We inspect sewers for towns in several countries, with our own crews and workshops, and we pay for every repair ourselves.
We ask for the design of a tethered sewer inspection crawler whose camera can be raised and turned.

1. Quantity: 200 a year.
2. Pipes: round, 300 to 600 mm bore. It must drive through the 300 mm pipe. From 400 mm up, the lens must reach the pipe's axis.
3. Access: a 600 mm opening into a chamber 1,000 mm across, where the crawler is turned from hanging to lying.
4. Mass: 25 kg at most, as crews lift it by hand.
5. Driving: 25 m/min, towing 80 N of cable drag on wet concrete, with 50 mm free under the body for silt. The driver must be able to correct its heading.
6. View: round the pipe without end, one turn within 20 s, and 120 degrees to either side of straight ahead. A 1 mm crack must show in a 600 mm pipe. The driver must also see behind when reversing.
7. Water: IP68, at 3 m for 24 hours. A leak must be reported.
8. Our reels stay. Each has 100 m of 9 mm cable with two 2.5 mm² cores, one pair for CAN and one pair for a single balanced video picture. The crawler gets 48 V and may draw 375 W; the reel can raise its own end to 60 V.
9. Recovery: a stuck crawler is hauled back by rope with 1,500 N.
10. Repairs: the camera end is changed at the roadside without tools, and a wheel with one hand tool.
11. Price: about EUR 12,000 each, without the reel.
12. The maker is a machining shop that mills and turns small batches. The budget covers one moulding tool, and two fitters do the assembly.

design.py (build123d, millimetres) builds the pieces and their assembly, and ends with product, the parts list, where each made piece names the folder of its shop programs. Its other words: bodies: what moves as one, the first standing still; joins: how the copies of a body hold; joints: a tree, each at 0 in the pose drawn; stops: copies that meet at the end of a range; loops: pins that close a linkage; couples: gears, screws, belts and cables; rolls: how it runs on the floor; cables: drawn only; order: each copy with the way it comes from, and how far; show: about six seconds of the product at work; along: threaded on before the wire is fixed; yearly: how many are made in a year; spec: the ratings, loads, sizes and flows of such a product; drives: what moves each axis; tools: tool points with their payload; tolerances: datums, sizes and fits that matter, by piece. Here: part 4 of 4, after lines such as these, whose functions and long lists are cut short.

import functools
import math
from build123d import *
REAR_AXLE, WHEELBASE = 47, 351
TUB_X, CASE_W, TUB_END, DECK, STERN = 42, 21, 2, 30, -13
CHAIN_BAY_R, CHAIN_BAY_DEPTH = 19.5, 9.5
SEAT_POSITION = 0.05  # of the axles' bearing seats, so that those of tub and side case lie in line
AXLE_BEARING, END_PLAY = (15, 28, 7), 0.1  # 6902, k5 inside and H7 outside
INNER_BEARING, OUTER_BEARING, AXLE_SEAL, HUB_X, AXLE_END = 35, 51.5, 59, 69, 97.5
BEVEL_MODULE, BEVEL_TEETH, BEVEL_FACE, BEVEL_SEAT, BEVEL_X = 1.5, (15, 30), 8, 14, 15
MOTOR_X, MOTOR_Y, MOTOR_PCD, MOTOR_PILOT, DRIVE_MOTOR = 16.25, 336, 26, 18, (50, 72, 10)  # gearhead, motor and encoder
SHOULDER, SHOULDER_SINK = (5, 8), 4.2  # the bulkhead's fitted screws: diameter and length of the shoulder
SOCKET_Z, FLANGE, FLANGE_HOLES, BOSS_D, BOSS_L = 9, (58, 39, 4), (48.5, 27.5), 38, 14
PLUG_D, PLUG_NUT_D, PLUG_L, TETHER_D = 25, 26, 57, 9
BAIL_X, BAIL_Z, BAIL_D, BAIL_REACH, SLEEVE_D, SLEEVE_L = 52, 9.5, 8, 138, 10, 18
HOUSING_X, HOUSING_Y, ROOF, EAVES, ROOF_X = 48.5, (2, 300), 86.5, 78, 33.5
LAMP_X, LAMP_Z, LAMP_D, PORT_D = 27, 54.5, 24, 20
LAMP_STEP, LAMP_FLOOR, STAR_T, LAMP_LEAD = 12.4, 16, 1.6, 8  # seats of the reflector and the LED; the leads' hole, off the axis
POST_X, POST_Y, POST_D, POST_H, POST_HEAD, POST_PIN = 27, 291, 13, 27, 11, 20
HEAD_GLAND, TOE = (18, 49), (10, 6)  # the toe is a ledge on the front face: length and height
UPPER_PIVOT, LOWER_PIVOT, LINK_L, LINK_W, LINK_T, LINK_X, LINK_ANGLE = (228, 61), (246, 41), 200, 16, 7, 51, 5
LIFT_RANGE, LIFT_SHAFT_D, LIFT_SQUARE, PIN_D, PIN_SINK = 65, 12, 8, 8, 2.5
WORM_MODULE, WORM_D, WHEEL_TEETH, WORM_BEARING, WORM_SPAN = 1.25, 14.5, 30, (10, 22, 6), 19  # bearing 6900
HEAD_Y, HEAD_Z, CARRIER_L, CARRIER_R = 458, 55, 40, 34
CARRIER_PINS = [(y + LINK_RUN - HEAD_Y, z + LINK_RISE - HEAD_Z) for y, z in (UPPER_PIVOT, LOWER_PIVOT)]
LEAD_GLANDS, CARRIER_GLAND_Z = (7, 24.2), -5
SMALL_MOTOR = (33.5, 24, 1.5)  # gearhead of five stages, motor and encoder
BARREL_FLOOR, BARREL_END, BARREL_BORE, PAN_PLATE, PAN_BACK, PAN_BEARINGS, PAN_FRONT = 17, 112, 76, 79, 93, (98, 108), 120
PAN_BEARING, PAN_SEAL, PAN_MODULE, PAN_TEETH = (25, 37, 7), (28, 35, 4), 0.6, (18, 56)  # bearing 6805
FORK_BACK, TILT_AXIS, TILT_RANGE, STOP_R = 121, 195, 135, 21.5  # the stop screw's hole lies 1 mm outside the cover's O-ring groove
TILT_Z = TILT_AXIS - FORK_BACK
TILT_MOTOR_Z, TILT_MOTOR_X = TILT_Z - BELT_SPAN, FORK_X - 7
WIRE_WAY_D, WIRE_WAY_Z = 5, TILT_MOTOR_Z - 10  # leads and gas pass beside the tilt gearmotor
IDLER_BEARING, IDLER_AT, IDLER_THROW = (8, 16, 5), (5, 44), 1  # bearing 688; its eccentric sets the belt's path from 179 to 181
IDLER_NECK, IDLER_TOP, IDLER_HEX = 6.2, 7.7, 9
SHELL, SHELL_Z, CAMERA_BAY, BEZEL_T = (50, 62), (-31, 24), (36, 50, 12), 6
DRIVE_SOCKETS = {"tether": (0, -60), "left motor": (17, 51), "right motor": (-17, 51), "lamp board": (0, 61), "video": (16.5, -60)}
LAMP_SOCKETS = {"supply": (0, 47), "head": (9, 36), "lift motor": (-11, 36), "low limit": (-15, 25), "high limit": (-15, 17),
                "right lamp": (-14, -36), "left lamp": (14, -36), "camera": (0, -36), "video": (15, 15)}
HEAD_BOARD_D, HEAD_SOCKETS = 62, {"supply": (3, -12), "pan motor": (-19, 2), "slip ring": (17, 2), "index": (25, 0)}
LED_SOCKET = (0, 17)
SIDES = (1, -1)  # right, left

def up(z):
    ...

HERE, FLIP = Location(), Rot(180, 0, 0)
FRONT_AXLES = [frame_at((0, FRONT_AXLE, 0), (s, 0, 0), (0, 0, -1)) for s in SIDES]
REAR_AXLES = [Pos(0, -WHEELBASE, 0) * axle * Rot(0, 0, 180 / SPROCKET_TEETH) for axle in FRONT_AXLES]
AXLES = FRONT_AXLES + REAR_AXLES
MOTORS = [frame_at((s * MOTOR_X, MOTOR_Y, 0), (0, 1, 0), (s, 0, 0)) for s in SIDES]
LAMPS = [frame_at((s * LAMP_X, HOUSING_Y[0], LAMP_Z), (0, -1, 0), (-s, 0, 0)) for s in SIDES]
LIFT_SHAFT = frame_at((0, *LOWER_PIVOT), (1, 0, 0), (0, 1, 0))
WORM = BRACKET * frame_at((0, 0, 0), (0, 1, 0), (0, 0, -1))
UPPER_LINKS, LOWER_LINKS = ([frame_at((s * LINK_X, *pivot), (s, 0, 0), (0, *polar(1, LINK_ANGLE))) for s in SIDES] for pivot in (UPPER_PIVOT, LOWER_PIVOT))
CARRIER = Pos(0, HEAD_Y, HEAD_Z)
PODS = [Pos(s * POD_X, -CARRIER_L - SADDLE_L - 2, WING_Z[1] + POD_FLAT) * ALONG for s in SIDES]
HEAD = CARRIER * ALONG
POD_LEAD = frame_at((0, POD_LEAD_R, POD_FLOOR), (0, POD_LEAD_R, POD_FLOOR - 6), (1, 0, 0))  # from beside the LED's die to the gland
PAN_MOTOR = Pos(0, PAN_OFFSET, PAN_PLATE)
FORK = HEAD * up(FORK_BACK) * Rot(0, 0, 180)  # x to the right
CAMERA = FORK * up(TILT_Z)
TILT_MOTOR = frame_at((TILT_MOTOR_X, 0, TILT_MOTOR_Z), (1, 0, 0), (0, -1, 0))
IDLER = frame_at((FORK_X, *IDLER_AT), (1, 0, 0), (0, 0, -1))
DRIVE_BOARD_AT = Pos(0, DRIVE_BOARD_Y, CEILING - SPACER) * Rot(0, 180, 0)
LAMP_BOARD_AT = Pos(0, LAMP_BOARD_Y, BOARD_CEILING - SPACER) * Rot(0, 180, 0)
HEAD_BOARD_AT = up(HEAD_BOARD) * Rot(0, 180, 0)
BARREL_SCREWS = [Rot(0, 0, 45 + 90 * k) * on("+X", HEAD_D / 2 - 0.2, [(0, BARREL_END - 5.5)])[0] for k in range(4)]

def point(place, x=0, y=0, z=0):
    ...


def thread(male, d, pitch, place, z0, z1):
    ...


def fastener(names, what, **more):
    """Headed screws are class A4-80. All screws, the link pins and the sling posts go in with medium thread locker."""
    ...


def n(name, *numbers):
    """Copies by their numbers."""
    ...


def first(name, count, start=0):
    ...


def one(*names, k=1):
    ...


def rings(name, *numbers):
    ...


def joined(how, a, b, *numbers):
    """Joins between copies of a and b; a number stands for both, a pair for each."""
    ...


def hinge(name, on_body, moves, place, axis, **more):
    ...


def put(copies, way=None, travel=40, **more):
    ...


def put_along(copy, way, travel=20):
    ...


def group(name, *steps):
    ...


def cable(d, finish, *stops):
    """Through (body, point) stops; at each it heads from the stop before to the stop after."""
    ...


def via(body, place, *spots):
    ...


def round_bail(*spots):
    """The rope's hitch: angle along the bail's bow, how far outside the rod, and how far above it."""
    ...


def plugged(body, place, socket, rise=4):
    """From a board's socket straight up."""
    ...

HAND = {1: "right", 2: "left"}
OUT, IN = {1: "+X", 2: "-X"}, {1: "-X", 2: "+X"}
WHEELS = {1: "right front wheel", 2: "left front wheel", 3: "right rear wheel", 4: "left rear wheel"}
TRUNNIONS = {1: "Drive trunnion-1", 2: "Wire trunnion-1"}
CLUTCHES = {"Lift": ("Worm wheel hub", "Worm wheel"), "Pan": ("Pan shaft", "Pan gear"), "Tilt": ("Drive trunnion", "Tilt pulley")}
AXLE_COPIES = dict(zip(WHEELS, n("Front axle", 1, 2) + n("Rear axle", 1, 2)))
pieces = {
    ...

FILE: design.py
    **fastener("Limit switch screw, Tilt gearmotor screw", "ISO4762 M2x8"),
    **fastener("Fork cover screw", "ISO4762 M2.5x6"),
    **fastener("Camera bezel screw", "ISO4762 M2.5x8"),
    **fastener("Board screw", "ISO4762 M3x5"),
    **fastener("Drive gearmotor screw", "ISO4762 M3x6"),
    **fastener("Tether socket screw, Lift motor plate screw, Drive motor plate screw", "ISO4762 M3x10"),
    **fastener("Head socket screw", "ISO4762 M3x12"),
    **fastener("Side case screw", "ISO4762 M3x20"),
    **fastener("Worm bracket screw, Housing toe screw", "ISO4762 M4x12"),
    **fastener("Housing screw, Bail screw", "ISO4762 M4x16"),
    **fastener("Lamp bracket screw", "ISO4762 M4x25"),
    **fastener("Rim screw, Wheel screw", "ISO4762 M5x12"),
    **fastener("Seal cover screw", "ISO7380 M3x6"),
    **fastener("Lift shaft screw", "ISO7380 M4x10"),
    **fastener("Chain tensioner screw", "ISO7380 M6x12"),
    **fastener("Idler screw", "ISO10642 M2.5x12"),
    **fastener("Belly screw, Pan barrel screw, Fork screw", "ISO10642 M3x10"),
    **fastener("Pod screw", "ISO10642 M4x12"),
    **fastener("Bulkhead screw", "shoulder screw 5 x 8, M4", threads=[thread(True, 4, 0.7, up(-SHOULDER[1]), 0, -8)]),
    **fastener("Pan pinion set screw", "ISO4026 M2x3"),
    **fastener("Worm set screw, Tilt pulley set screw", "ISO4026 M3x3"),
    **fastener("Bevel pinion set screw", "ISO4026 M3x4"),
    **fastener("Trunnion set screw", "ISO4026 M2.5x6"),
    **fastener("Bail set screw", "ISO4026 M6x16"),
    **fastener("Tilt stop screw", "dog point set screw ISO 4028 M4 x 10", threads=[thread(True, 4, 0.7, HERE, 0, -7.75)]),
}

POD_PARTS = ("Pod body", "Pod LED", "Pod reflector", "Pod O-ring", "Pod window", "Pod bezel")
bodies = {
    "chassis": ["Chassis-1"],
    **{name: [AXLE_COPIES[k], *one("Sprocket", "Axle V-ring", "Hub key", "Wheel hub", "Rim", "Tyre", "Wheel washer", "Wheel screw", k=k),
              *n("Axle bearing inner ring", k, k + 4), *first("Rim screw", 5, 5 * k - 5), *(one("Bevel wheel", "Bevel wheel key", "Bevel wheel clip", k=k) if k < 3 else [])]
       for k, name in WHEELS.items()},
    **{f"{hand} pinion": one("Drive gearmotor shaft", "Drive gearmotor key", "Pinion shaft", "Quill bearing inner ring", "Pinion bearing inner ring",
                             "Pinion shim", "Bevel pinion", "Bevel pinion set screw", k=k) for k, hand in HAND.items()},
    "worm": one("Worm", "Worm set screw", "Lift gearmotor shaft") + n("Worm bearing inner ring", 1, 2),
    "lower links": one("Lift shaft", "Worm wheel", "Worm wheel hub", "Lift tolerance ring", "Worm wheel circlip", "Worm wheel pin", "Limit magnet") + n("Link bush", 5, 6)
    + [c for k in HAND for c in one("Lower link", "Thrust washer", "Lift shaft washer", "Lift shaft screw", k=k)],
    **{f"{hand} upper link": n("Upper link", k) + n("Link bush", k, k + 2) for k, hand in HAND.items()},
    "carrier": one("Head carrier", "Carrier O-ring", "Lamp bracket", "Head socket", "Head socket insert", "Head socket O-ring", "Head dowel", "Coupling nut", "Pan barrel",
                   "Head plug insert", "Pan housing", "Pan housing O-ring", "Pan seal", "Pan bearing spacer", "Pan circlip", "Pan motor plate", "Head gearmotor", "Slip ring", "Head board",
                   "Head fill valve", "Head desiccant pack", "Motor shaft bush", "Index sensor")
    + one(*POD_PARTS) + one(*POD_PARTS, k=2) + first("Link pin", 4, 2) + n("Head cable gland", 2) + first("Lamp lead gland", 4) + first("Lamp bracket screw", 4) + first("Pod screw", 4)
    + first("Head socket screw", 4) + first("Pan barrel screw", 4) + first("Pan bearing outer ring", 2) + first("Motor plate spacer", 3) + first("Head board spacer", 3)
    + first("Slip ring screw", 3) + first("Gearmotor screw", 2, 3) + first("Board screw", 3, 8) + first("Pod LED screw", 4),
    "pan pinion": one("Head gearmotor shaft", "Pan pinion", "Pan pinion set screw"),
    "fork": one("Fork", "Fork O-ring", "Pan shaft", "Pan inner spacer", "Pan tolerance ring", "Pan gear", "Index magnet", "Slip ring rotor", "Slip ring sleeve", "Fork connector", "Tilt belt", "Tilt stop screw")
    + one("Head gearmotor", "Motor shaft bush", "Index sensor", k=2) + one("Idler eccentric", "Idler bearing inner ring", "Idler screw") + first("Fork screw", 4) + first("Fork cover screw", 12)
    + [c for k in HAND for c in one("Pan bearing inner ring", "Pan shaft circlip", "Tilt gearmotor screw", "Tilt seal", "Tilt bearing outer ring", "Fork cover", "Fork cover O-ring", k=k)],
    "tilt motor pulley": n("Head gearmotor shaft", 2) + one("Tilt motor pulley", "Tilt pulley set screw"),
    "tilt idler": one("Idler bearing outer ring"),
    "sling": one("Sling") + n("Sling eye", 1, 2),
    "camera": one("Camera shell", "Zoom camera", "Camera O-ring", "Camera bezel", "Camera window", "LED board", "Drive trunnion", "Wire trunnion", "Tilt tolerance ring", "Tilt pulley") + n("Index magnet", 2)
    + first("Camera bezel screw", 4) + first("LED lens", 4) + [c for k in HAND for c in one("Tilt bearing inner ring", "Trunnion O-ring", "Trunnion set screw", "Zoom camera screw", "LED board screw", k=k)],
}

joins = [
    *[[f"Axle bearing inner ring-{k + more}", AXLE_COPIES[k], "press"] for k in WHEELS for more in (0, 4)],
    *joined("press", "Side case dowel", "Chassis", (1, 1), (2, 1), (3, 1), (4, 1)),
    *joined("glue", "Gap pad", "Chassis"),
    *joined("glue", "Carrier buffer", "Chassis", 1, (2, 1)),
    *joined("press", "Axle seal", "Side case", 1, 2, (3, 1), (4, 2)),
    *joined("press", "Pinion bearing inner ring", "Pinion shaft", 1, 2),
    *joined("press", "Quill bearing inner ring", "Pinion shaft", 1, 2),
    *joined("press", "Drive motor plate dowel", "Motor bulkhead", 1, (2, 1)),
    *joined("overmould", "Tyre", "Rim", 1, 2, 3, 4),
    *joined("glue", "Bail sleeve", "Bail", 1, (2, 1)),  # retaining compound
    *joined("tie", "Cable tie", "Bail", 1, (2, 1)),
    *joined("glue", "Desiccant pack", "Belly plate"),
    *joined("glue", "Head desiccant pack", "Pan barrel"),
    *joined("press", "Tether socket dowel", "Tether socket"),
    *joined("glue", "Tether socket insert", "Tether socket"),  # the four inserts are potted in epoxy
    *joined("glue", "Plug insert", "Plug body"),  # with the tether's aramid braid
    *joined("glue", "Head socket insert", "Head socket"),
    *joined("glue", "Head plug insert", "Pan barrel"),
    *joined("glue", "Rear camera", "Upper housing"),  # silicone
    *joined("glue", "Rear LED", "Upper housing", 1, (2, 1)),  # thermal epoxy
    *joined("crimp", "Sling eye", "Sling", 1, (2, 1)),
    *joined("press", "Sling pin", "Sling post", 1, 2),
    *joined("press", "Lift shaft bush", "Upper housing", 1, (2, 1)),
    *joined("press", "Lift shaft seal", "Upper housing", 1, (2, 1)),
    *joined("press", "Worm bearing inner ring", "Worm", 1, (2, 1)),
    *joined("press", "Worm wheel pin", "Lift shaft"),
    *joined("glue", "Limit magnet", "Worm wheel hub"),
    *[[f"{ring} tolerance ring-1", f"{part}-1", "press"] for ring, parts in CLUTCHES.items() for part in parts],
    *joined("press", "Link bush", "Upper link", 1, 2, (3, 1), (4, 2)),
    *joined("press", "Link bush", "Lower link", (5, 1), (6, 2)),
    *joined("press", "Head dowel", "Pan barrel"),
    *joined("press", "Pan seal", "Pan housing"),
    *joined("press", "Pan bearing inner ring", "Pan shaft", 1, (2, 1)),
    *joined("press", "Slip ring sleeve", "Slip ring rotor"),
    *joined("press", "Slip ring sleeve", "Pan shaft"),
    *joined("press", "Motor shaft bush", "Pan housing"),
    *joined("press", "Motor shaft bush", "Fork cover", (2, 1)),
    *joined("glue", "Index sensor", "Pan motor plate"),
    *joined("glue", "Index sensor", "Fork", (2, 1)),
    *joined("glue", "Index magnet", "Pan shaft"),
    *joined("glue", "Index magnet", "Camera shell", (2, 1)),  # potted over with epoxy
    *joined("glue", "Fork connector", "Fork"),  # the socket's adhesive pad
    *joined("press", "Idler bearing inner ring", "Idler eccentric"),
    *joined("press", "Tilt seal", "Fork", 1, (2, 1)),
    *joined("press", "Tilt bearing inner ring", "Drive trunnion"),
    *joined("press", "Tilt bearing inner ring", "Wire trunnion", (2, 1)),
    *joined("glue", "Camera window", "Camera bezel"),
    *joined("glue", "LED lens", "Camera bezel", 1, (2, 1), (3, 1), (4, 1)),
]


def sides(step):
    """The steps for the right side, then those for the left."""
    return [s for k in HAND for s in step(k)]


worm_drive = group(
    "worm drive", put("Worm bracket-1"), put(n("Limit switch", 1, 2), "-Z"), put(n("Limit switch screw", 1, 2), "-Z"),
    group("worm", put("Worm-1"), put(rings("Worm", 1), "+Y"), put(rings("Worm", 2), "-Y")), put("@worm", "-Y", 60), put("Worm shim-1", "-Y"),
    group("lift motor", put("Lift motor plate-1"), put(one("Lift gearmotor", "Lift gearmotor shaft"), "-Y"), put(first("Gearmotor screw", 3), "+Y")),
    put("@lift motor", "-Y"), put(n("Lift motor plate screw", 1, 2), "-Y", 90), put("Worm set screw-1", "-Z"))
upper_housing = group(
    "upper housing", put("Upper housing-1"),
    *[put(n(name, 1, 2), "-Y") for name in ("Rear LED", "Rear reflector", "Rear lamp O-ring", "Rear lamp window", "Rear lamp ring")],
    put(one("Rear camera", "Rear camera LED ring"), "-Y"), *[put(one(name), "-Y") for name in ("Rear camera O-ring", "Rear camera window", "Rear camera ring")],
    put("Head cable gland-1", "+Y"), *sides(lambda k: [put(f"Lift shaft bush-{k}", OUT[k])]),
    worm_drive, put("@worm drive", "-Z", 70), put(first("Worm bracket screw", 4), "-Z", 60),
    group("worm wheel", put("Worm wheel hub-1"), put("Limit magnet-1", "-X"), put("Lift tolerance ring-1", "+X"), put("Worm wheel-1", "+X"), put("Worm wheel circlip-1", "+X")),
    put("@worm wheel", "-Z", 50), put("Lift shaft-1", "+X", 120), put("Worm wheel pin-1", "-Z"), *sides(lambda k: [put(f"Lift shaft seal-{k}", OUT[k])]),
    # the housing lies on its roof, and all its leads are plugged in; only the link to the drive board hangs out, to go down through the hatch
    put(first("Board spacer", 4, 4), "-Z", 60), put("Lamp board-1", "-Z", 60), put(first("Board screw", 4, 4), "-Z", 60), put("Housing O-ring-1", "-Z"))
motors = group(
    "motors", put("Motor bulkhead-1"), put(n("Drive motor plate dowel", 1, 2), "-Y"), *sides(lambda k: [
        group(f"{HAND[k]} pinion shaft", put(f"Pinion shaft-{k}"), put(rings("Pinion", k), "+Y"), put(rings("Quill", k), "-Y")), put(f"@{HAND[k]} pinion shaft", "-Y", 60)]),
    group("motor plate", put("Drive motor plate-1"), *sides(lambda k: [
        group(f"{HAND[k]} gearmotor", put(one("Drive gearmotor", "Drive gearmotor shaft", k=k)), put(f"Drive gearmotor key-{k}", OUT[k])),
        put(f"@{HAND[k]} gearmotor", "-Y"), put(first("Drive gearmotor screw", 4, 4 * k - 4), "+Y")])),
    put("@motor plate", "-Y"), put(first("Drive motor plate screw", 4), "-Y", 150),
    *sides(lambda k: [put(f"Pinion shim-{k}", "+Y"), put(f"Bevel pinion-{k}", "+Y"), put(f"Bevel pinion set screw-{k}", OUT[k])]))
carrier = group(
    "carrier", put("Head carrier-1"), put("Head cable gland-2", "-Y"), put(n("Lamp lead gland", 1, 2), "-Y"), put("Carrier O-ring-1", "+Y"),
    group("head socket", put("Head socket-1"), put("Head socket insert-1", "+Y"), put("Head socket O-ring-1", "+Y"), put("Coupling nut-1", "-Y")),
    put("@head socket", "+Y"), put(first("Head socket screw", 4), "+Y"),
    group("lamps", put("Lamp bracket-1"), *sides(lambda k: [
        group(f"{HAND[k]} pod", put(f"Pod body-{k}"), put(f"Lamp lead gland-{k + 2}", "-Y"), put(f"Pod LED-{k}", "+Y"), put(first("Pod LED screw", 2, 2 * k - 2), "+Y"),
              *[put(f"{name}-{k}", "+Y") for name in POD_PARTS[2:]]),
        put(f"@{HAND[k]} pod", "+Z"), put(first("Pod screw", 2, 2 * k - 2), "-Z")])),
    put("@lamps", "-Y", 70), put(first("Lamp bracket screw", 4), "-Y"))
# The head is built from the fork outward. The bezel and the covers go on when the leads have been threaded and plugged.
head = group(
    "head", put("Fork-1"), put("Fork O-ring-1", "-Y"), group("pan shaft", put("Pan shaft-1"), put("Index magnet-1", "-Y")), put("@pan shaft", "-Y"), put(first("Fork screw", 4), "-Y"),
    *sides(lambda k: [put(f"Tilt seal-{k}", OUT[k])]), put(n("Index sensor", 2) + one("Fork connector"), "-X"),
    group("pan housing", put("Pan housing-1"), put("Pan seal-1", "+Y"), put("Motor shaft bush-1", "-Y"), put("Pan housing O-ring-1", "-Y")), put("@pan housing", "-Y"),
    # each bearing is pressed on by its inner ring; the outer rings slide in the housing
    put(rings("Pan", 2), "-Y"), put(one("Pan bearing spacer", "Pan inner spacer"), "-Y"), put(rings("Pan", 1), "-Y"),
    *[put(one(name), "-Y") for name in ("Pan circlip", "Pan shaft circlip", "Pan tolerance ring", "Pan gear")], put("Pan shaft circlip-2", "-Y"), put(first("Motor plate spacer", 3), "-Y"),

    group("pan motor", put("Pan motor plate-1"), put("Index sensor-1", "+Y"), put(one("Head gearmotor", "Head gearmotor shaft"), "-Y"), put(first("Gearmotor screw", 2, 3), "+Y"), put("Pan pinion-1", "+Y"),
          put("Pan pinion set screw-1", "-X"), put(one("Slip ring", "Slip ring rotor"), "-Y", 50), put(first("Slip ring screw", 3), "-Y"), put("Slip ring sleeve-1", "+Y")),
    put("@pan motor", "-Y"), put(first("Head board spacer", 3), "-Y"), put("Head board-1", "-Y"), put(first("Board screw", 3, 8), "-Y"),
    # the slip ring's plug comes out through the empty bore, and its leads are laid in the wire way
    put(one("Head gearmotor", "Head gearmotor shaft", k=2), "-X", 90), put(n("Tilt gearmotor screw", 1, 2), "+X"),
    group("camera shell", put("Camera shell-1"), put("Index magnet-2", "-X")), put("@camera shell", "+Y", 70),
    *sides(lambda k: [group(f"{HAND[k]} trunnion", put(TRUNNIONS[k]), put(rings("Tilt", k), IN[k]), put(f"Trunnion O-ring-{k}", IN[k])), put(f"@{HAND[k]} trunnion", OUT[k])]),
    put(n("Trunnion set screw", 1, 2), "+Z"), put("Tilt stop screw-1", "-X"), put("Zoom camera-1", "+Y", 60), put(n("Zoom camera screw", 1, 2), "+Y", 60), put("Camera O-ring-1", "+Y"),
    group("camera bezel", put("Camera bezel-1"), put(one("Camera window") + first("LED lens", 4), "+Y"), put("LED board-1", "-Y"), put(n("LED board screw", 1, 2), "-Y")),
    put("@camera bezel", "+Y"), put(first("Camera bezel screw", 4), "+Y"),
    put("Tilt tolerance ring-1", "+X"), put(one("Tilt pulley", "Tilt motor pulley"), "+X"), put("Tilt pulley set screw-1", "+Z"),
    put("Tilt belt-1", in_place="wound"),  # an endless belt, slipped over the plain pulley
    # the idler is slid in against the belt's back, and its eccentric is turned until the belt is taut
    group("idler", put("Idler eccentric-1"), put(rings("Idler", 1), "-X")), put("@idler", "-Z"), put("Idler screw-1", "+X"),
    *sides(lambda k: [group(f"{HAND[k]} cover", put(f"Fork cover-{k}"), put(n("Fork cover O-ring", k) + n("Motor shaft bush", 2) * (k == 1), IN[k])),
                      put(f"@{HAND[k]} cover", OUT[k]), put(first("Fork cover screw", 6, 6 * k - 6), OUT[k])]),
    group("barrel", put("Pan barrel-1"), put(one("Head plug insert", "Head dowel", "Head fill valve"), "-Y"), put("Head desiccant pack-1", "+Y", 80)), put("@barrel", "-Y", 80),
    *[put_along(f"Pan barrel screw-{k + 1}", Plane(HEAD * place).z_dir) for k, place in enumerate(BARREL_SCREWS)])

order = [
    put("Chassis-1"), put(one("Fill valve") + n("Carrier buffer", 1, 2), "+Z"), *sides(lambda k: [put(first("Side case dowel", 2, 2 * k - 2), OUT[k])]),
    upper_housing, put("@upper housing", "+Z", 60), put(first("Housing screw", 6), "-Z", 70), put(n("Housing toe screw", 1, 2), "+Z", 70),
    *[step for k, name in WHEELS.items() for step in (
        group(f"{name} axle", put(AXLE_COPIES[k]), put(f"Sprocket-{k}", IN[2 - k % 2]),
              put(rings("Axle", k), IN[2 - k % 2]), put(rings("Axle", k + 4), OUT[2 - k % 2], 50), *[put(f"Bevel wheel key-{k}", "-Z")] * (k < 3)),
        put(f"@{name} axle", OUT[2 - k % 2]))],
    *sides(lambda k: [put(f"Bevel wheel-{k}", path=[[-24.5 * SIDES[k - 1], 0, 0], [0, 0, -60]]), put(f"Bevel wheel clip-{k}", "-Z", 50)]),
    motors, put("@motors", path=[[0, -12, 0], [0, 0, -60]]),
    *sides(lambda k: [
        put(first("Bulkhead screw", 2, 2 * k - 2), OUT[k]), put(first("Chain tensioner", 2, 2 * k - 2), OUT[k]), put(first("Chain tensioner screw", 4, 4 * k - 4), OUT[k]),
        put(f"Chain guide-{k}", OUT[k]), put(f"Chain-{k}", in_place="wound"),  # closed by a connecting link, and drawn as one piece
        group(f"{HAND[k]} case", put(f"Side case-{k}"), put(n("Axle seal", k, k + 2), OUT[k]), put(f"Side case O-ring-{k}", IN[k])),
        put(f"@{HAND[k]} case", OUT[k], 70), put(first("Side case screw", 14, 14 * k - 14), OUT[k]),
        put(first("Seal cover", 2, 2 * k - 2), OUT[k]), put(first("Seal cover screw", 6, 6 * k - 6), OUT[k])]),
    group("tether socket", put("Tether socket-1"), put("Tether socket dowel-1", "-Y"), put("Tether socket insert-1", "+Y"), put("Tether socket O-ring-1", "+Y")), put("@tether socket", "-Y"), put(first("Tether socket screw", 4), "-Y"),
    put(first("Board spacer", 4) + one("Gap pad"), "-Z", 60), put("Drive board-1", "-Z", 60), put(first("Board screw", 4), "-Z", 60),
    group("belly", put("Belly plate-1"), put("Belly O-ring-1", "+Z"), put("Desiccant pack-1", "+Z")), put("@belly", "-Z"), put(first("Belly screw", 16), "-Z"),
    carrier, put("@carrier", "+Z", 60),
    *sides(lambda k: [
        group(f"{HAND[k]} lower link", put(f"Lower link-{k}"), put(f"Link bush-{k + 4}", IN[k])), put(f"Thrust washer-{k}", OUT[k]), put(f"@{HAND[k]} lower link", OUT[k]),
        put(f"Lift shaft washer-{k}", OUT[k]), put(f"Lift shaft screw-{k}", OUT[k]), put(f"Link pin-{k + 4}", OUT[k]),
        group(f"{HAND[k]} upper link", put(f"Upper link-{k}"), put(n("Link bush", k, k + 2), IN[k])), put(f"@{HAND[k]} upper link", OUT[k]), put(n("Link pin", k, k + 2), OUT[k])]),
    head, put("@head", "+Y"),
    *sides(lambda k: [group(f"{HAND[k]} post", put(f"Sling post-{k}"), put(f"Sling post nut-{k}", "-Z")), put(f"@{HAND[k]} post", "+Z")]),
    put(one("Sling") + n("Sling eye", 1, 2), "+Z"), *sides(lambda k: [put(f"Sling pin-{k}", OUT[k], 20)]),
    group("plug", put("Plug body-1"), put("Plug insert-1", "+Y"), put("Plug O-ring-1", "+Y"), put("Plug sleeve-1", "-Y", 60), put("Tether grommet-1", "-Y"), put("Plug nut-1", "-Y")),
    put("@plug", "-Y"),
    group("bail", put("Bail-1"), put(n("Bail sleeve", 1, 2), "+Y")), put("@bail", "-Y"), *sides(lambda k: [put(f"Bail screw-{k}", OUT[k])]),
    put(n("Bail set screw", 1, 2), "+Z", 70), put(n("Cable tie", 1, 2), in_place="tied"),
    *[step for k, name in WHEELS.items() for step in (
        put(f"Axle V-ring-{k}", OUT[2 - k % 2]), put_along(f"Hub key-{k}", Plane(AXLES[k - 1]).x_dir),
        group(name, put(f"Rim-{k}"), put(f"Tyre-{k}", in_place="poured"),  # vulcanised onto the rim in its mould
              put(f"Wheel hub-{k}", OUT[2 - k % 2]), put(first("Rim screw", 5, 5 * k - 5), OUT[2 - k % 2])),
        put(f"@{name}", OUT[2 - k % 2], 50), put(f"Wheel washer-{k}", OUT[2 - k % 2]), put(f"Wheel screw-{k}", OUT[2 - k % 2]))],
]

POLES = {1: "red plastic", -1: "black plastic"}

# Supply
# 48 V, 5.6 A rated and 7.8 A peak: a 10 A source in the reel, behind a 10 A breaker and the emergency stop (which cuts every drive), then the tether and a 10 A fuse on the drive board.
# The tether has two cores of 2.5 mm2 and two twisted pairs. 100 m lose 11 V at the peak; the drive board reports its rail, and the reel makes that up, to 60 V at most.
# Parts on the rail bear 100 V, and the suppressor clamps below that. Above 62 V, as when the crawler is hauled back, the bridges short the windings.
# 12 V: two 40 W converters on the drive board, 2.8 A for motors and cameras and 3.3 A for the pods, to the lamp board and on through the head cable.
# 3.3 V, 0.1 A: a regulator each on the drive, lamp and head boards; of the gearmotors, it feeds only the encoders.
# Drive gearmotors, 1.9 A and 3 A peak, with encoders: drive board bridges, a motor cable each; the bridges brake by shorting the windings.
# Lift gearmotor, 0.5 A, which its bridge limits to 0.7 A, with encoder; two limit switches; two rear LEDs, 0.7 A; rear camera: lamp board, a cable each.
# Pod LEDs, 1.7 A each: lamp board switch, head cable, lamp leads.
# Pan and tilt gearmotors, limited to 0.16 A, with encoders, and their index sensors: head board. Tilt gearmotor and index, zoom camera and LED board: through the slip ring and the fork connector.
# Pan and tilt are zeroed each time that they pass their index sensors, the lift at the low limit switch; so a slipped clutch is made good.
# Hull and head are each filled to 0.5 bar through their own valve and watched by their own pressure sensor; the inclinometer is on the drive board.
# Commands go by CAN, which bears 20 V between the grounds; a watchdog stops the drives.
# A 24 V TVS array guards the CAN pair wherever it can be unplugged from outside: for the tether's socket, on the drive board, and on both sides of the head's coupling.
# Ahead of them all, on the drive board, each CAN core has a quick 0.2 A fuse for 125 V.
cables = [
    cable(TETHER_D, "#f07a28 rubber", *via("chassis", HERE, (0, -43, 9), (0, -56, 9), (11, -76, 8), (24, -96, 8), (24, -118, 14.5), (4, -138, 19), (-28, -135, 18.5), (-52, -108, 19), (-48, -82, 22),
                                          (-24, -68, 27), (4, -66, 28), (34, -73, 24), (51.9, -92.6, 18), (44, -118, 18.5), (24, -140, 27), (14, -164, 18), (14, -168, -8), (26, -164, -36), (56, -136, -57),
                                          (82, -77, -76), (95, -30, -93), (72, -7, -95), (30, 12, -95), (-8, 6, -94), (-20, -37, -75), (-18, -128, -48), (-15, -200, -22),
                                          (-11, -265, 8), (-5, -315, 36))),
    cable(8, "#d9cdc2 fabric", *via("chassis", HERE, (-132, -82, -40), (-98, -81, -10), (-74, -82, 14)),
          *round_bail((178, 8, 20), (181, -4, 23), (186, -14, 12), (188, -11, -3), (189, 0, -10), (191, 10, -2), (194, 12, 13), (200, 4, 25), (210, -9, 26), (220, -17, 16), (214, -12, 12),
                      (214, -3, 21), (222, 9, 18), (228, 12, 4), (233, 7, -8), (237, -5, -9), (238, -14, 0), (238, -24, 4)),
          *via("chassis", HERE, (-8, -108, 0), (2, -116, -14), (8, -130, -22), (9, -168, -30), (6, -214, -20), (6, -289, -2))),
    cable(4, "red plastic", *via("chassis", HERE, (0, 15, SOCKET_Z), (0, 40, SOCKET_Z), (0, 50, 5), (0, 54, -6), (0, 62, -11)), *plugged("chassis", DRIVE_BOARD_AT, DRIVE_SOCKETS["tether"], 8)[::-1]),
    *[cable(3, "black plastic", *plugged("chassis", DRIVE_BOARD_AT, DRIVE_SOCKETS[f"{hand} motor"]), *via("chassis", HERE, *[(s * MOTOR_X, MOTOR_Y - sum(DRIVE_MOTOR) - back, -9) for back in (12, 0)]))
      for s, hand in zip(SIDES, HAND.values())],
    # the link to the lamp board is flat, six cores of 0.5 mm2 with two for the return
    cable(1.8, "red plastic", *plugged("chassis", DRIVE_BOARD_AT, DRIVE_SOCKETS["lamp board"], 12),
          *via("chassis", HERE, (0, 189.5, -11), (0, 195.5, -17), (0, 201.5, -11), (0, 201, 0), (0, 201, 30), (0, 189, 43), (0, 165, 45), (0, 139, 48)),
          *plugged("chassis", LAMP_BOARD_AT, LAMP_SOCKETS["supply"])[::-1]),
    cable(1.8, "black plastic", *plugged("chassis", DRIVE_BOARD_AT, DRIVE_SOCKETS["video"], 14),
          *via("chassis", HERE, (-12, 80, -14), *[(-9, y, z) for y, z in ((100, -15), (145, -15), (186, -15), (197, -9), (199, 2), (198, 30), (188, 41), (170, 43), (140, 43))], (-15, 108, 47)),
          *plugged("chassis", LAMP_BOARD_AT, LAMP_SOCKETS["video"], 6)[::-1]),
    cable(2.5, "black plastic", *plugged("chassis", LAMP_BOARD_AT, LAMP_SOCKETS["lift motor"], 6), *via("chassis", HERE, (10, 126, 48.5), (7, 138, 49), (4.5, 143, 57))),
    *[cable(1.5, "grey plastic", *plugged("chassis", LAMP_BOARD_AT, LAMP_SOCKETS[name]), *via("chassis", HERE, (8, 108 + 5 * k, 43 - 3 * k), (-14 - 3 * k, 130, 35), (-18.5 - 2.5 * k, 180, 46), *ends))
      for k, (name, ends) in enumerate((("high limit", [(-18.5, 222, 50.7), (-18.5, 233.8, 50.7)]), ("low limit", [(-21.6, 222, 50.7), (-21.6, 242, 50.7), (-19, 252.2, 50.7)])))],
    *[cable(1.2, finish, *plugged("chassis", LAMP_BOARD_AT * Pos(pole, 0), LAMP_SOCKETS[f"{hand} lamp"], 3), *via("chassis", HERE, (s * 16 - pole, 39, 53.5 + 0.7 * pole)),
            *via("chassis", lamp, *[(LAMP_LEAD + 0.4, 0.7 * s * pole, z) for z in (-26, -20, STAR_T - LAMP_FLOOR)]))
      for s, hand, lamp in zip(SIDES, HAND.values(), LAMPS) for pole, finish in POLES.items()],
    cable(2.5, "black plastic", *plugged("chassis", LAMP_BOARD_AT, LAMP_SOCKETS["camera"], 3), *via("chassis", HERE, (0, 38, 52.5), (0, 28, LAMP_Z), (0, 22, LAMP_Z))),
    cable(4, "black rubber", *plugged("chassis", LAMP_BOARD_AT, LAMP_SOCKETS["head"], 8),
          *via("chassis", HERE, (-5, 127, 42), (9, 148, 38), (18.5, 184, 47), (18.5, 246, 50), (HEAD_GLAND[0], 280, HEAD_GLAND[1]), (HEAD_GLAND[0], 300, HEAD_GLAND[1]))),
    # 310 mm lie in a loop between the glands: at full lift that leaves bends of five diameters, and slack
    cable(6, "black rubber", *via("chassis", HERE, (HEAD_GLAND[0], 300, HEAD_GLAND[1]), (HEAD_GLAND[0], 324, HEAD_GLAND[1]), (23, 352, 44), (36, 380, 37), (20, 405, 34), (-12, 407, 34), (-40, 386, 34), (-42, 352, 38)),
          *via("carrier", CARRIER, (-20, -124, -4), (3, -110, 0), (2, -86, -3), (0, -64, CARRIER_GLAND_Z), (0, -CARRIER_L, CARRIER_GLAND_Z), (0, -14, CARRIER_GLAND_Z), (0, 1, -2))),
    *[cable(4, "black rubber", *via("carrier", CARRIER, (s * 3, 1, 4), (s * 6, -14, 21), (s * LEAD_GLANDS[0], -30, LEAD_GLANDS[1]), (s * LEAD_GLANDS[0], -54, LEAD_GLANDS[1]), (s * 12, -78, 28), (s * 29, -92, 41)),
            *via("carrier", CARRIER * pod, (s * 4, -3, -24), (0, 0, -13), (0, 0, 1)), *via("carrier", CARRIER * pod * POD_LEAD, (0, 0, -24), (0, 0, -12), (0, 0, 1))) for s, pod in zip(SIDES, PODS)],
    # a loop of 130 mm lets it be plugged before the barrel slides home
    cable(2.5, "red plastic", *via("carrier", HEAD, (0, 0, 16), (3, -1, 23), (16, -6, 26), (14, -21, 29), (-3, -27, 31), (-20, -20, 33), (-24, -8, 36), (-12, -3, 40), (-1, -9, 47)),
          *plugged("carrier", HEAD * HEAD_BOARD_AT, HEAD_SOCKETS["supply"], 3)[::-1]),
    cable(1.2, "grey plastic", *plugged("carrier", HEAD * HEAD_BOARD_AT, HEAD_SOCKETS["index"], 1),
          *via("carrier", HEAD * up(PAN_PLATE), (-29, 0, -22), (-33.5, 0, -18), (-35.5, 0, -9), (-35.5, 0, 1), (-30, 0, 6), (-18, 0, 5.3), (-11.5, 0, 4.8))),
    cable(1.5, "black plastic", *plugged("carrier", HEAD * HEAD_BOARD_AT, HEAD_SOCKETS["pan motor"]), *via("carrier", HEAD * PAN_MOTOR, (17, -17, -45), (12, -11, -56), (5, -4.5, 0.8 - sum(SMALL_MOTOR)))),
    cable(2, "grey plastic", *plugged("carrier", HEAD * HEAD_BOARD_AT, HEAD_SOCKETS["slip ring"], 2), *via("carrier", HEAD * up(PAN_PLATE), (-8.5, 1, -28), (0, 0, -20), (0, 0, -9), (0, 0, -2))),
    cable(2.4, "grey plastic", *via("fork", FORK, (0, 0, -11), (0, 0, 0), (-3, 0, 6.3), *[(x, 0, WIRE_WAY_Z - 0.5) for x in (-10, -20, -31)], (-37, 0, 11.5), (-39.5, 0, 19), (-38, 0, 29), (-36, 0, 36))),
    cable(1.2, "black plastic", *via("fork", FORK, (TILT_MOTOR_X - sum(SMALL_MOTOR), 4, TILT_MOTOR_Z), (-36, 4.5, 21), (-38, 6, 27), (-37, 8, 38), (-36, 7, 44), (-36, 3.5, 47))),
    cable(1, "grey plastic", *via("fork", FORK, (-35.5, -2.5, 50), (-36, -1.5, 55.5), (-33, -0.5, 59.3), (-28.6, 0, 59.1))),
    *[cable(d, finish, *via("fork", FORK, (-36.8, y, 50), (-39, y, 58), (-39.3, y, TILT_Z - 6)), *via("camera", CAMERA, (-33.5, y, 0), (-22, y, 0), *ends))
      for d, y, finish, ends in [(1.5, -0.9, "grey plastic", [(-18, -0.9, 0), (-15, -0.9, 0)])]
      + [(0.8, 0.8 + 0.45 * pole, finish, [(-16.6, 4, 1 - pole / 2), (-16.5, 12, 6 - pole / 2), (-11, 18 + pole / 2, 12), (LED_SOCKET[0] + pole / 2, LED_SOCKET[1], 17.4)]) for pole, finish in POLES.items()]],
]

product = {
    "name": "Tethered sewer inspection crawler",
    "yearly": 200,
    "pieces": pieces,
    "bodies": bodies,
    "joins": joins,
    "joints": [
        *[hinge(f"{hand} wheels", "chassis", WHEELS[k], FRONT_AXLES[k - 1] * up(OUTER_BEARING), "-X") for k, hand in HAND.items()],
        *[hinge(f"{hand} rear axle", "chassis", WHEELS[k + 2], REAR_AXLES[k - 1] * up(OUTER_BEARING), "-X") for k, hand in HAND.items()],
        *[hinge(f"{hand} motor", "chassis", f"{hand} pinion", MOTORS[k - 1], "+Y") for k, hand in HAND.items()],
        hinge("lift", "chassis", "lower links", LIFT_SHAFT, "+X", range=[0, LIFT_RANGE]),
        hinge("lift motor", "chassis", "worm", WORM, "+Y"),
        hinge("carrier pivot", "lower links", "carrier", CARRIER * Pos(0, *CARRIER_PINS[1]), "+X"),
        *[hinge(f"{hand} upper pivot", "chassis", f"{hand} upper link", UPPER_LINKS[k - 1], "+X") for k, hand in HAND.items()],
        hinge("pan", "carrier", "fork", HEAD * up(PAN_BEARINGS[1]), "+Y"),
        hinge("pan motor", "carrier", "pan pinion", HEAD * PAN_MOTOR, "+Y"),
        hinge("tilt", "fork", "camera", CAMERA, "+X", range=[-TILT_RANGE, TILT_RANGE]),
        hinge("tilt motor", "fork", "tilt motor pulley", FORK * TILT_MOTOR, "+X"),
        hinge("tilt idler", "fork", "tilt idler", FORK * IDLER * up(IDLER_NECK - IDLER_BEARING[2] / 2), "+X"),
        hinge("sling", "chassis", "sling", Pos(0, POST_Y, ROOF + POST_PIN), "-X", slack=True),
    ],
    "stops": [{"joint": "lift", "at": 0, "between": one("Head carrier", "Carrier buffer")},
              *[{"joint": "tilt", "at": s * TILT_RANGE, "between": one("Camera shell", "Tilt stop screw")} for s in SIDES]],
    "loops": [{"between": [f"{hand} upper link", "carrier"], "at": point(UPPER_LINKS[k - 1], LINK_L), "axis": [1, 0, 0]} for k, hand in HAND.items()],
    "couples": [
        *[{"follows": f"{hand} motor", "drive": f"{hand} wheels", "ratio": -SIDES[k - 1] * BEVEL_TEETH[1] / BEVEL_TEETH[0], "between": one("Bevel pinion", "Bevel wheel", k=k)} for k, hand in HAND.items()],
        *[{"follows": f"{hand} rear axle", "drive": f"{hand} wheels", "between": n("Sprocket", k + 2, k), "belt": f"Chain-{k}"} for k, hand in HAND.items()],
        {"follows": "lift motor", "drive": "lift", "ratio": WHEEL_TEETH, "between": one("Worm", "Worm wheel")},
        {"follows": "pan motor", "drive": "pan", "ratio": -PAN_TEETH[1] / PAN_TEETH[0], "between": one("Pan pinion", "Pan gear")},
        {"follows": "tilt motor", "drive": "tilt", "between": one("Tilt motor pulley", "Tilt pulley"), "belt": "Tilt belt-1"},
        {"follows": "tilt idler", "drive": "tilt", "between": one("Idler bearing outer ring", "Tilt pulley"), "belt": "Tilt belt-1", "crossed": True},
    ],
    "drives": [
        # 0.071 N m x 111 x 2 at 68%; the bridge limits the peak
        *[{"joint": f"{hand} wheels", "by": one("Drive gearmotor", "Drive gearmotor shaft", k=k), "rated": 10.8, "peak": 16, "speed": 289} for k, hand in HAND.items()],
        # the gearhead's 0.8 N m x 30 at 40%; there is no brake: the worm, the 370:1 gearhead and the shorted windings hold the head
        {"joint": "lift", "by": one("Lift gearmotor", "Lift gearmotor shaft"), "rated": 9.6, "peak": 14, "speed": 5.7},
        # the gearhead's 0.3 N m x 56/18, and x 2, at 90%; the bridges limit the peak, and the clutches slip just above it
        {"joint": "pan", "by": one("Head gearmotor", "Head gearmotor shaft"), "rated": 0.84, "peak": 1.2, "speed": 26},
        {"joint": "tilt", "by": one("Head gearmotor", "Head gearmotor shaft", k=2), "rated": 0.54, "peak": 0.8, "speed": 40},
    ],
    "tools": [{"on": "Camera bezel-1", "at": point(CAMERA, z=SHELL_Z[1] + BEZEL_T), "payload_kg": 0}],  # the lift's load is the head and the lamps, which are drawn
    "rolls": {"along": [0, 1, 0], "wheels": [["right wheels", "Tyre-1"], ["left wheels", "Tyre-2"], ["right rear axle", "Tyre-3"], ["left rear axle", "Tyre-4"]]},
    "tolerances": {
        "Chassis": {"features": [{"at": list((axle * up(TUB_X - AXLE_BEARING[2] / 2)).position), "d": AXLE_BEARING[1], "size": "H7", "position": SEAT_POSITION} for axle in AXLES]},
        "Side case": {"features": [{"at": [CHAIN_BAY_DEPTH + AXLE_BEARING[2] / 2, s * WHEELBASE / 2, 0], "d": AXLE_BEARING[1], "size": "H7", "position": SEAT_POSITION} for s in SIDES]},
    },
    "cables": cables,
    "order": order,
    "show": [
        {"light": True, "seconds": 0.3},
        {"move": {"roll": 400}, "seconds": 1.4},
        {"move": {"lift": LIFT_RANGE}, "seconds": 1.4},
        {"move": {"tilt": 90}, "seconds": 0.7},
        {"move": {"pan": 360}, "seconds": 1.6},
        {"move": {"tilt": 0, "lift": 0}, "seconds": 1.2},
    ],
    "spec": {"grams": 21000,
             "size": [220, 825, 232], "volts": 48, "watts": 375, "ip": 68,
             "loads": [{"on": "Bail-1", "newtons": 1500, "way": [0, -1, 0], "at": point(HERE, 0, -BAIL_REACH, BAIL_Z)}]},
}
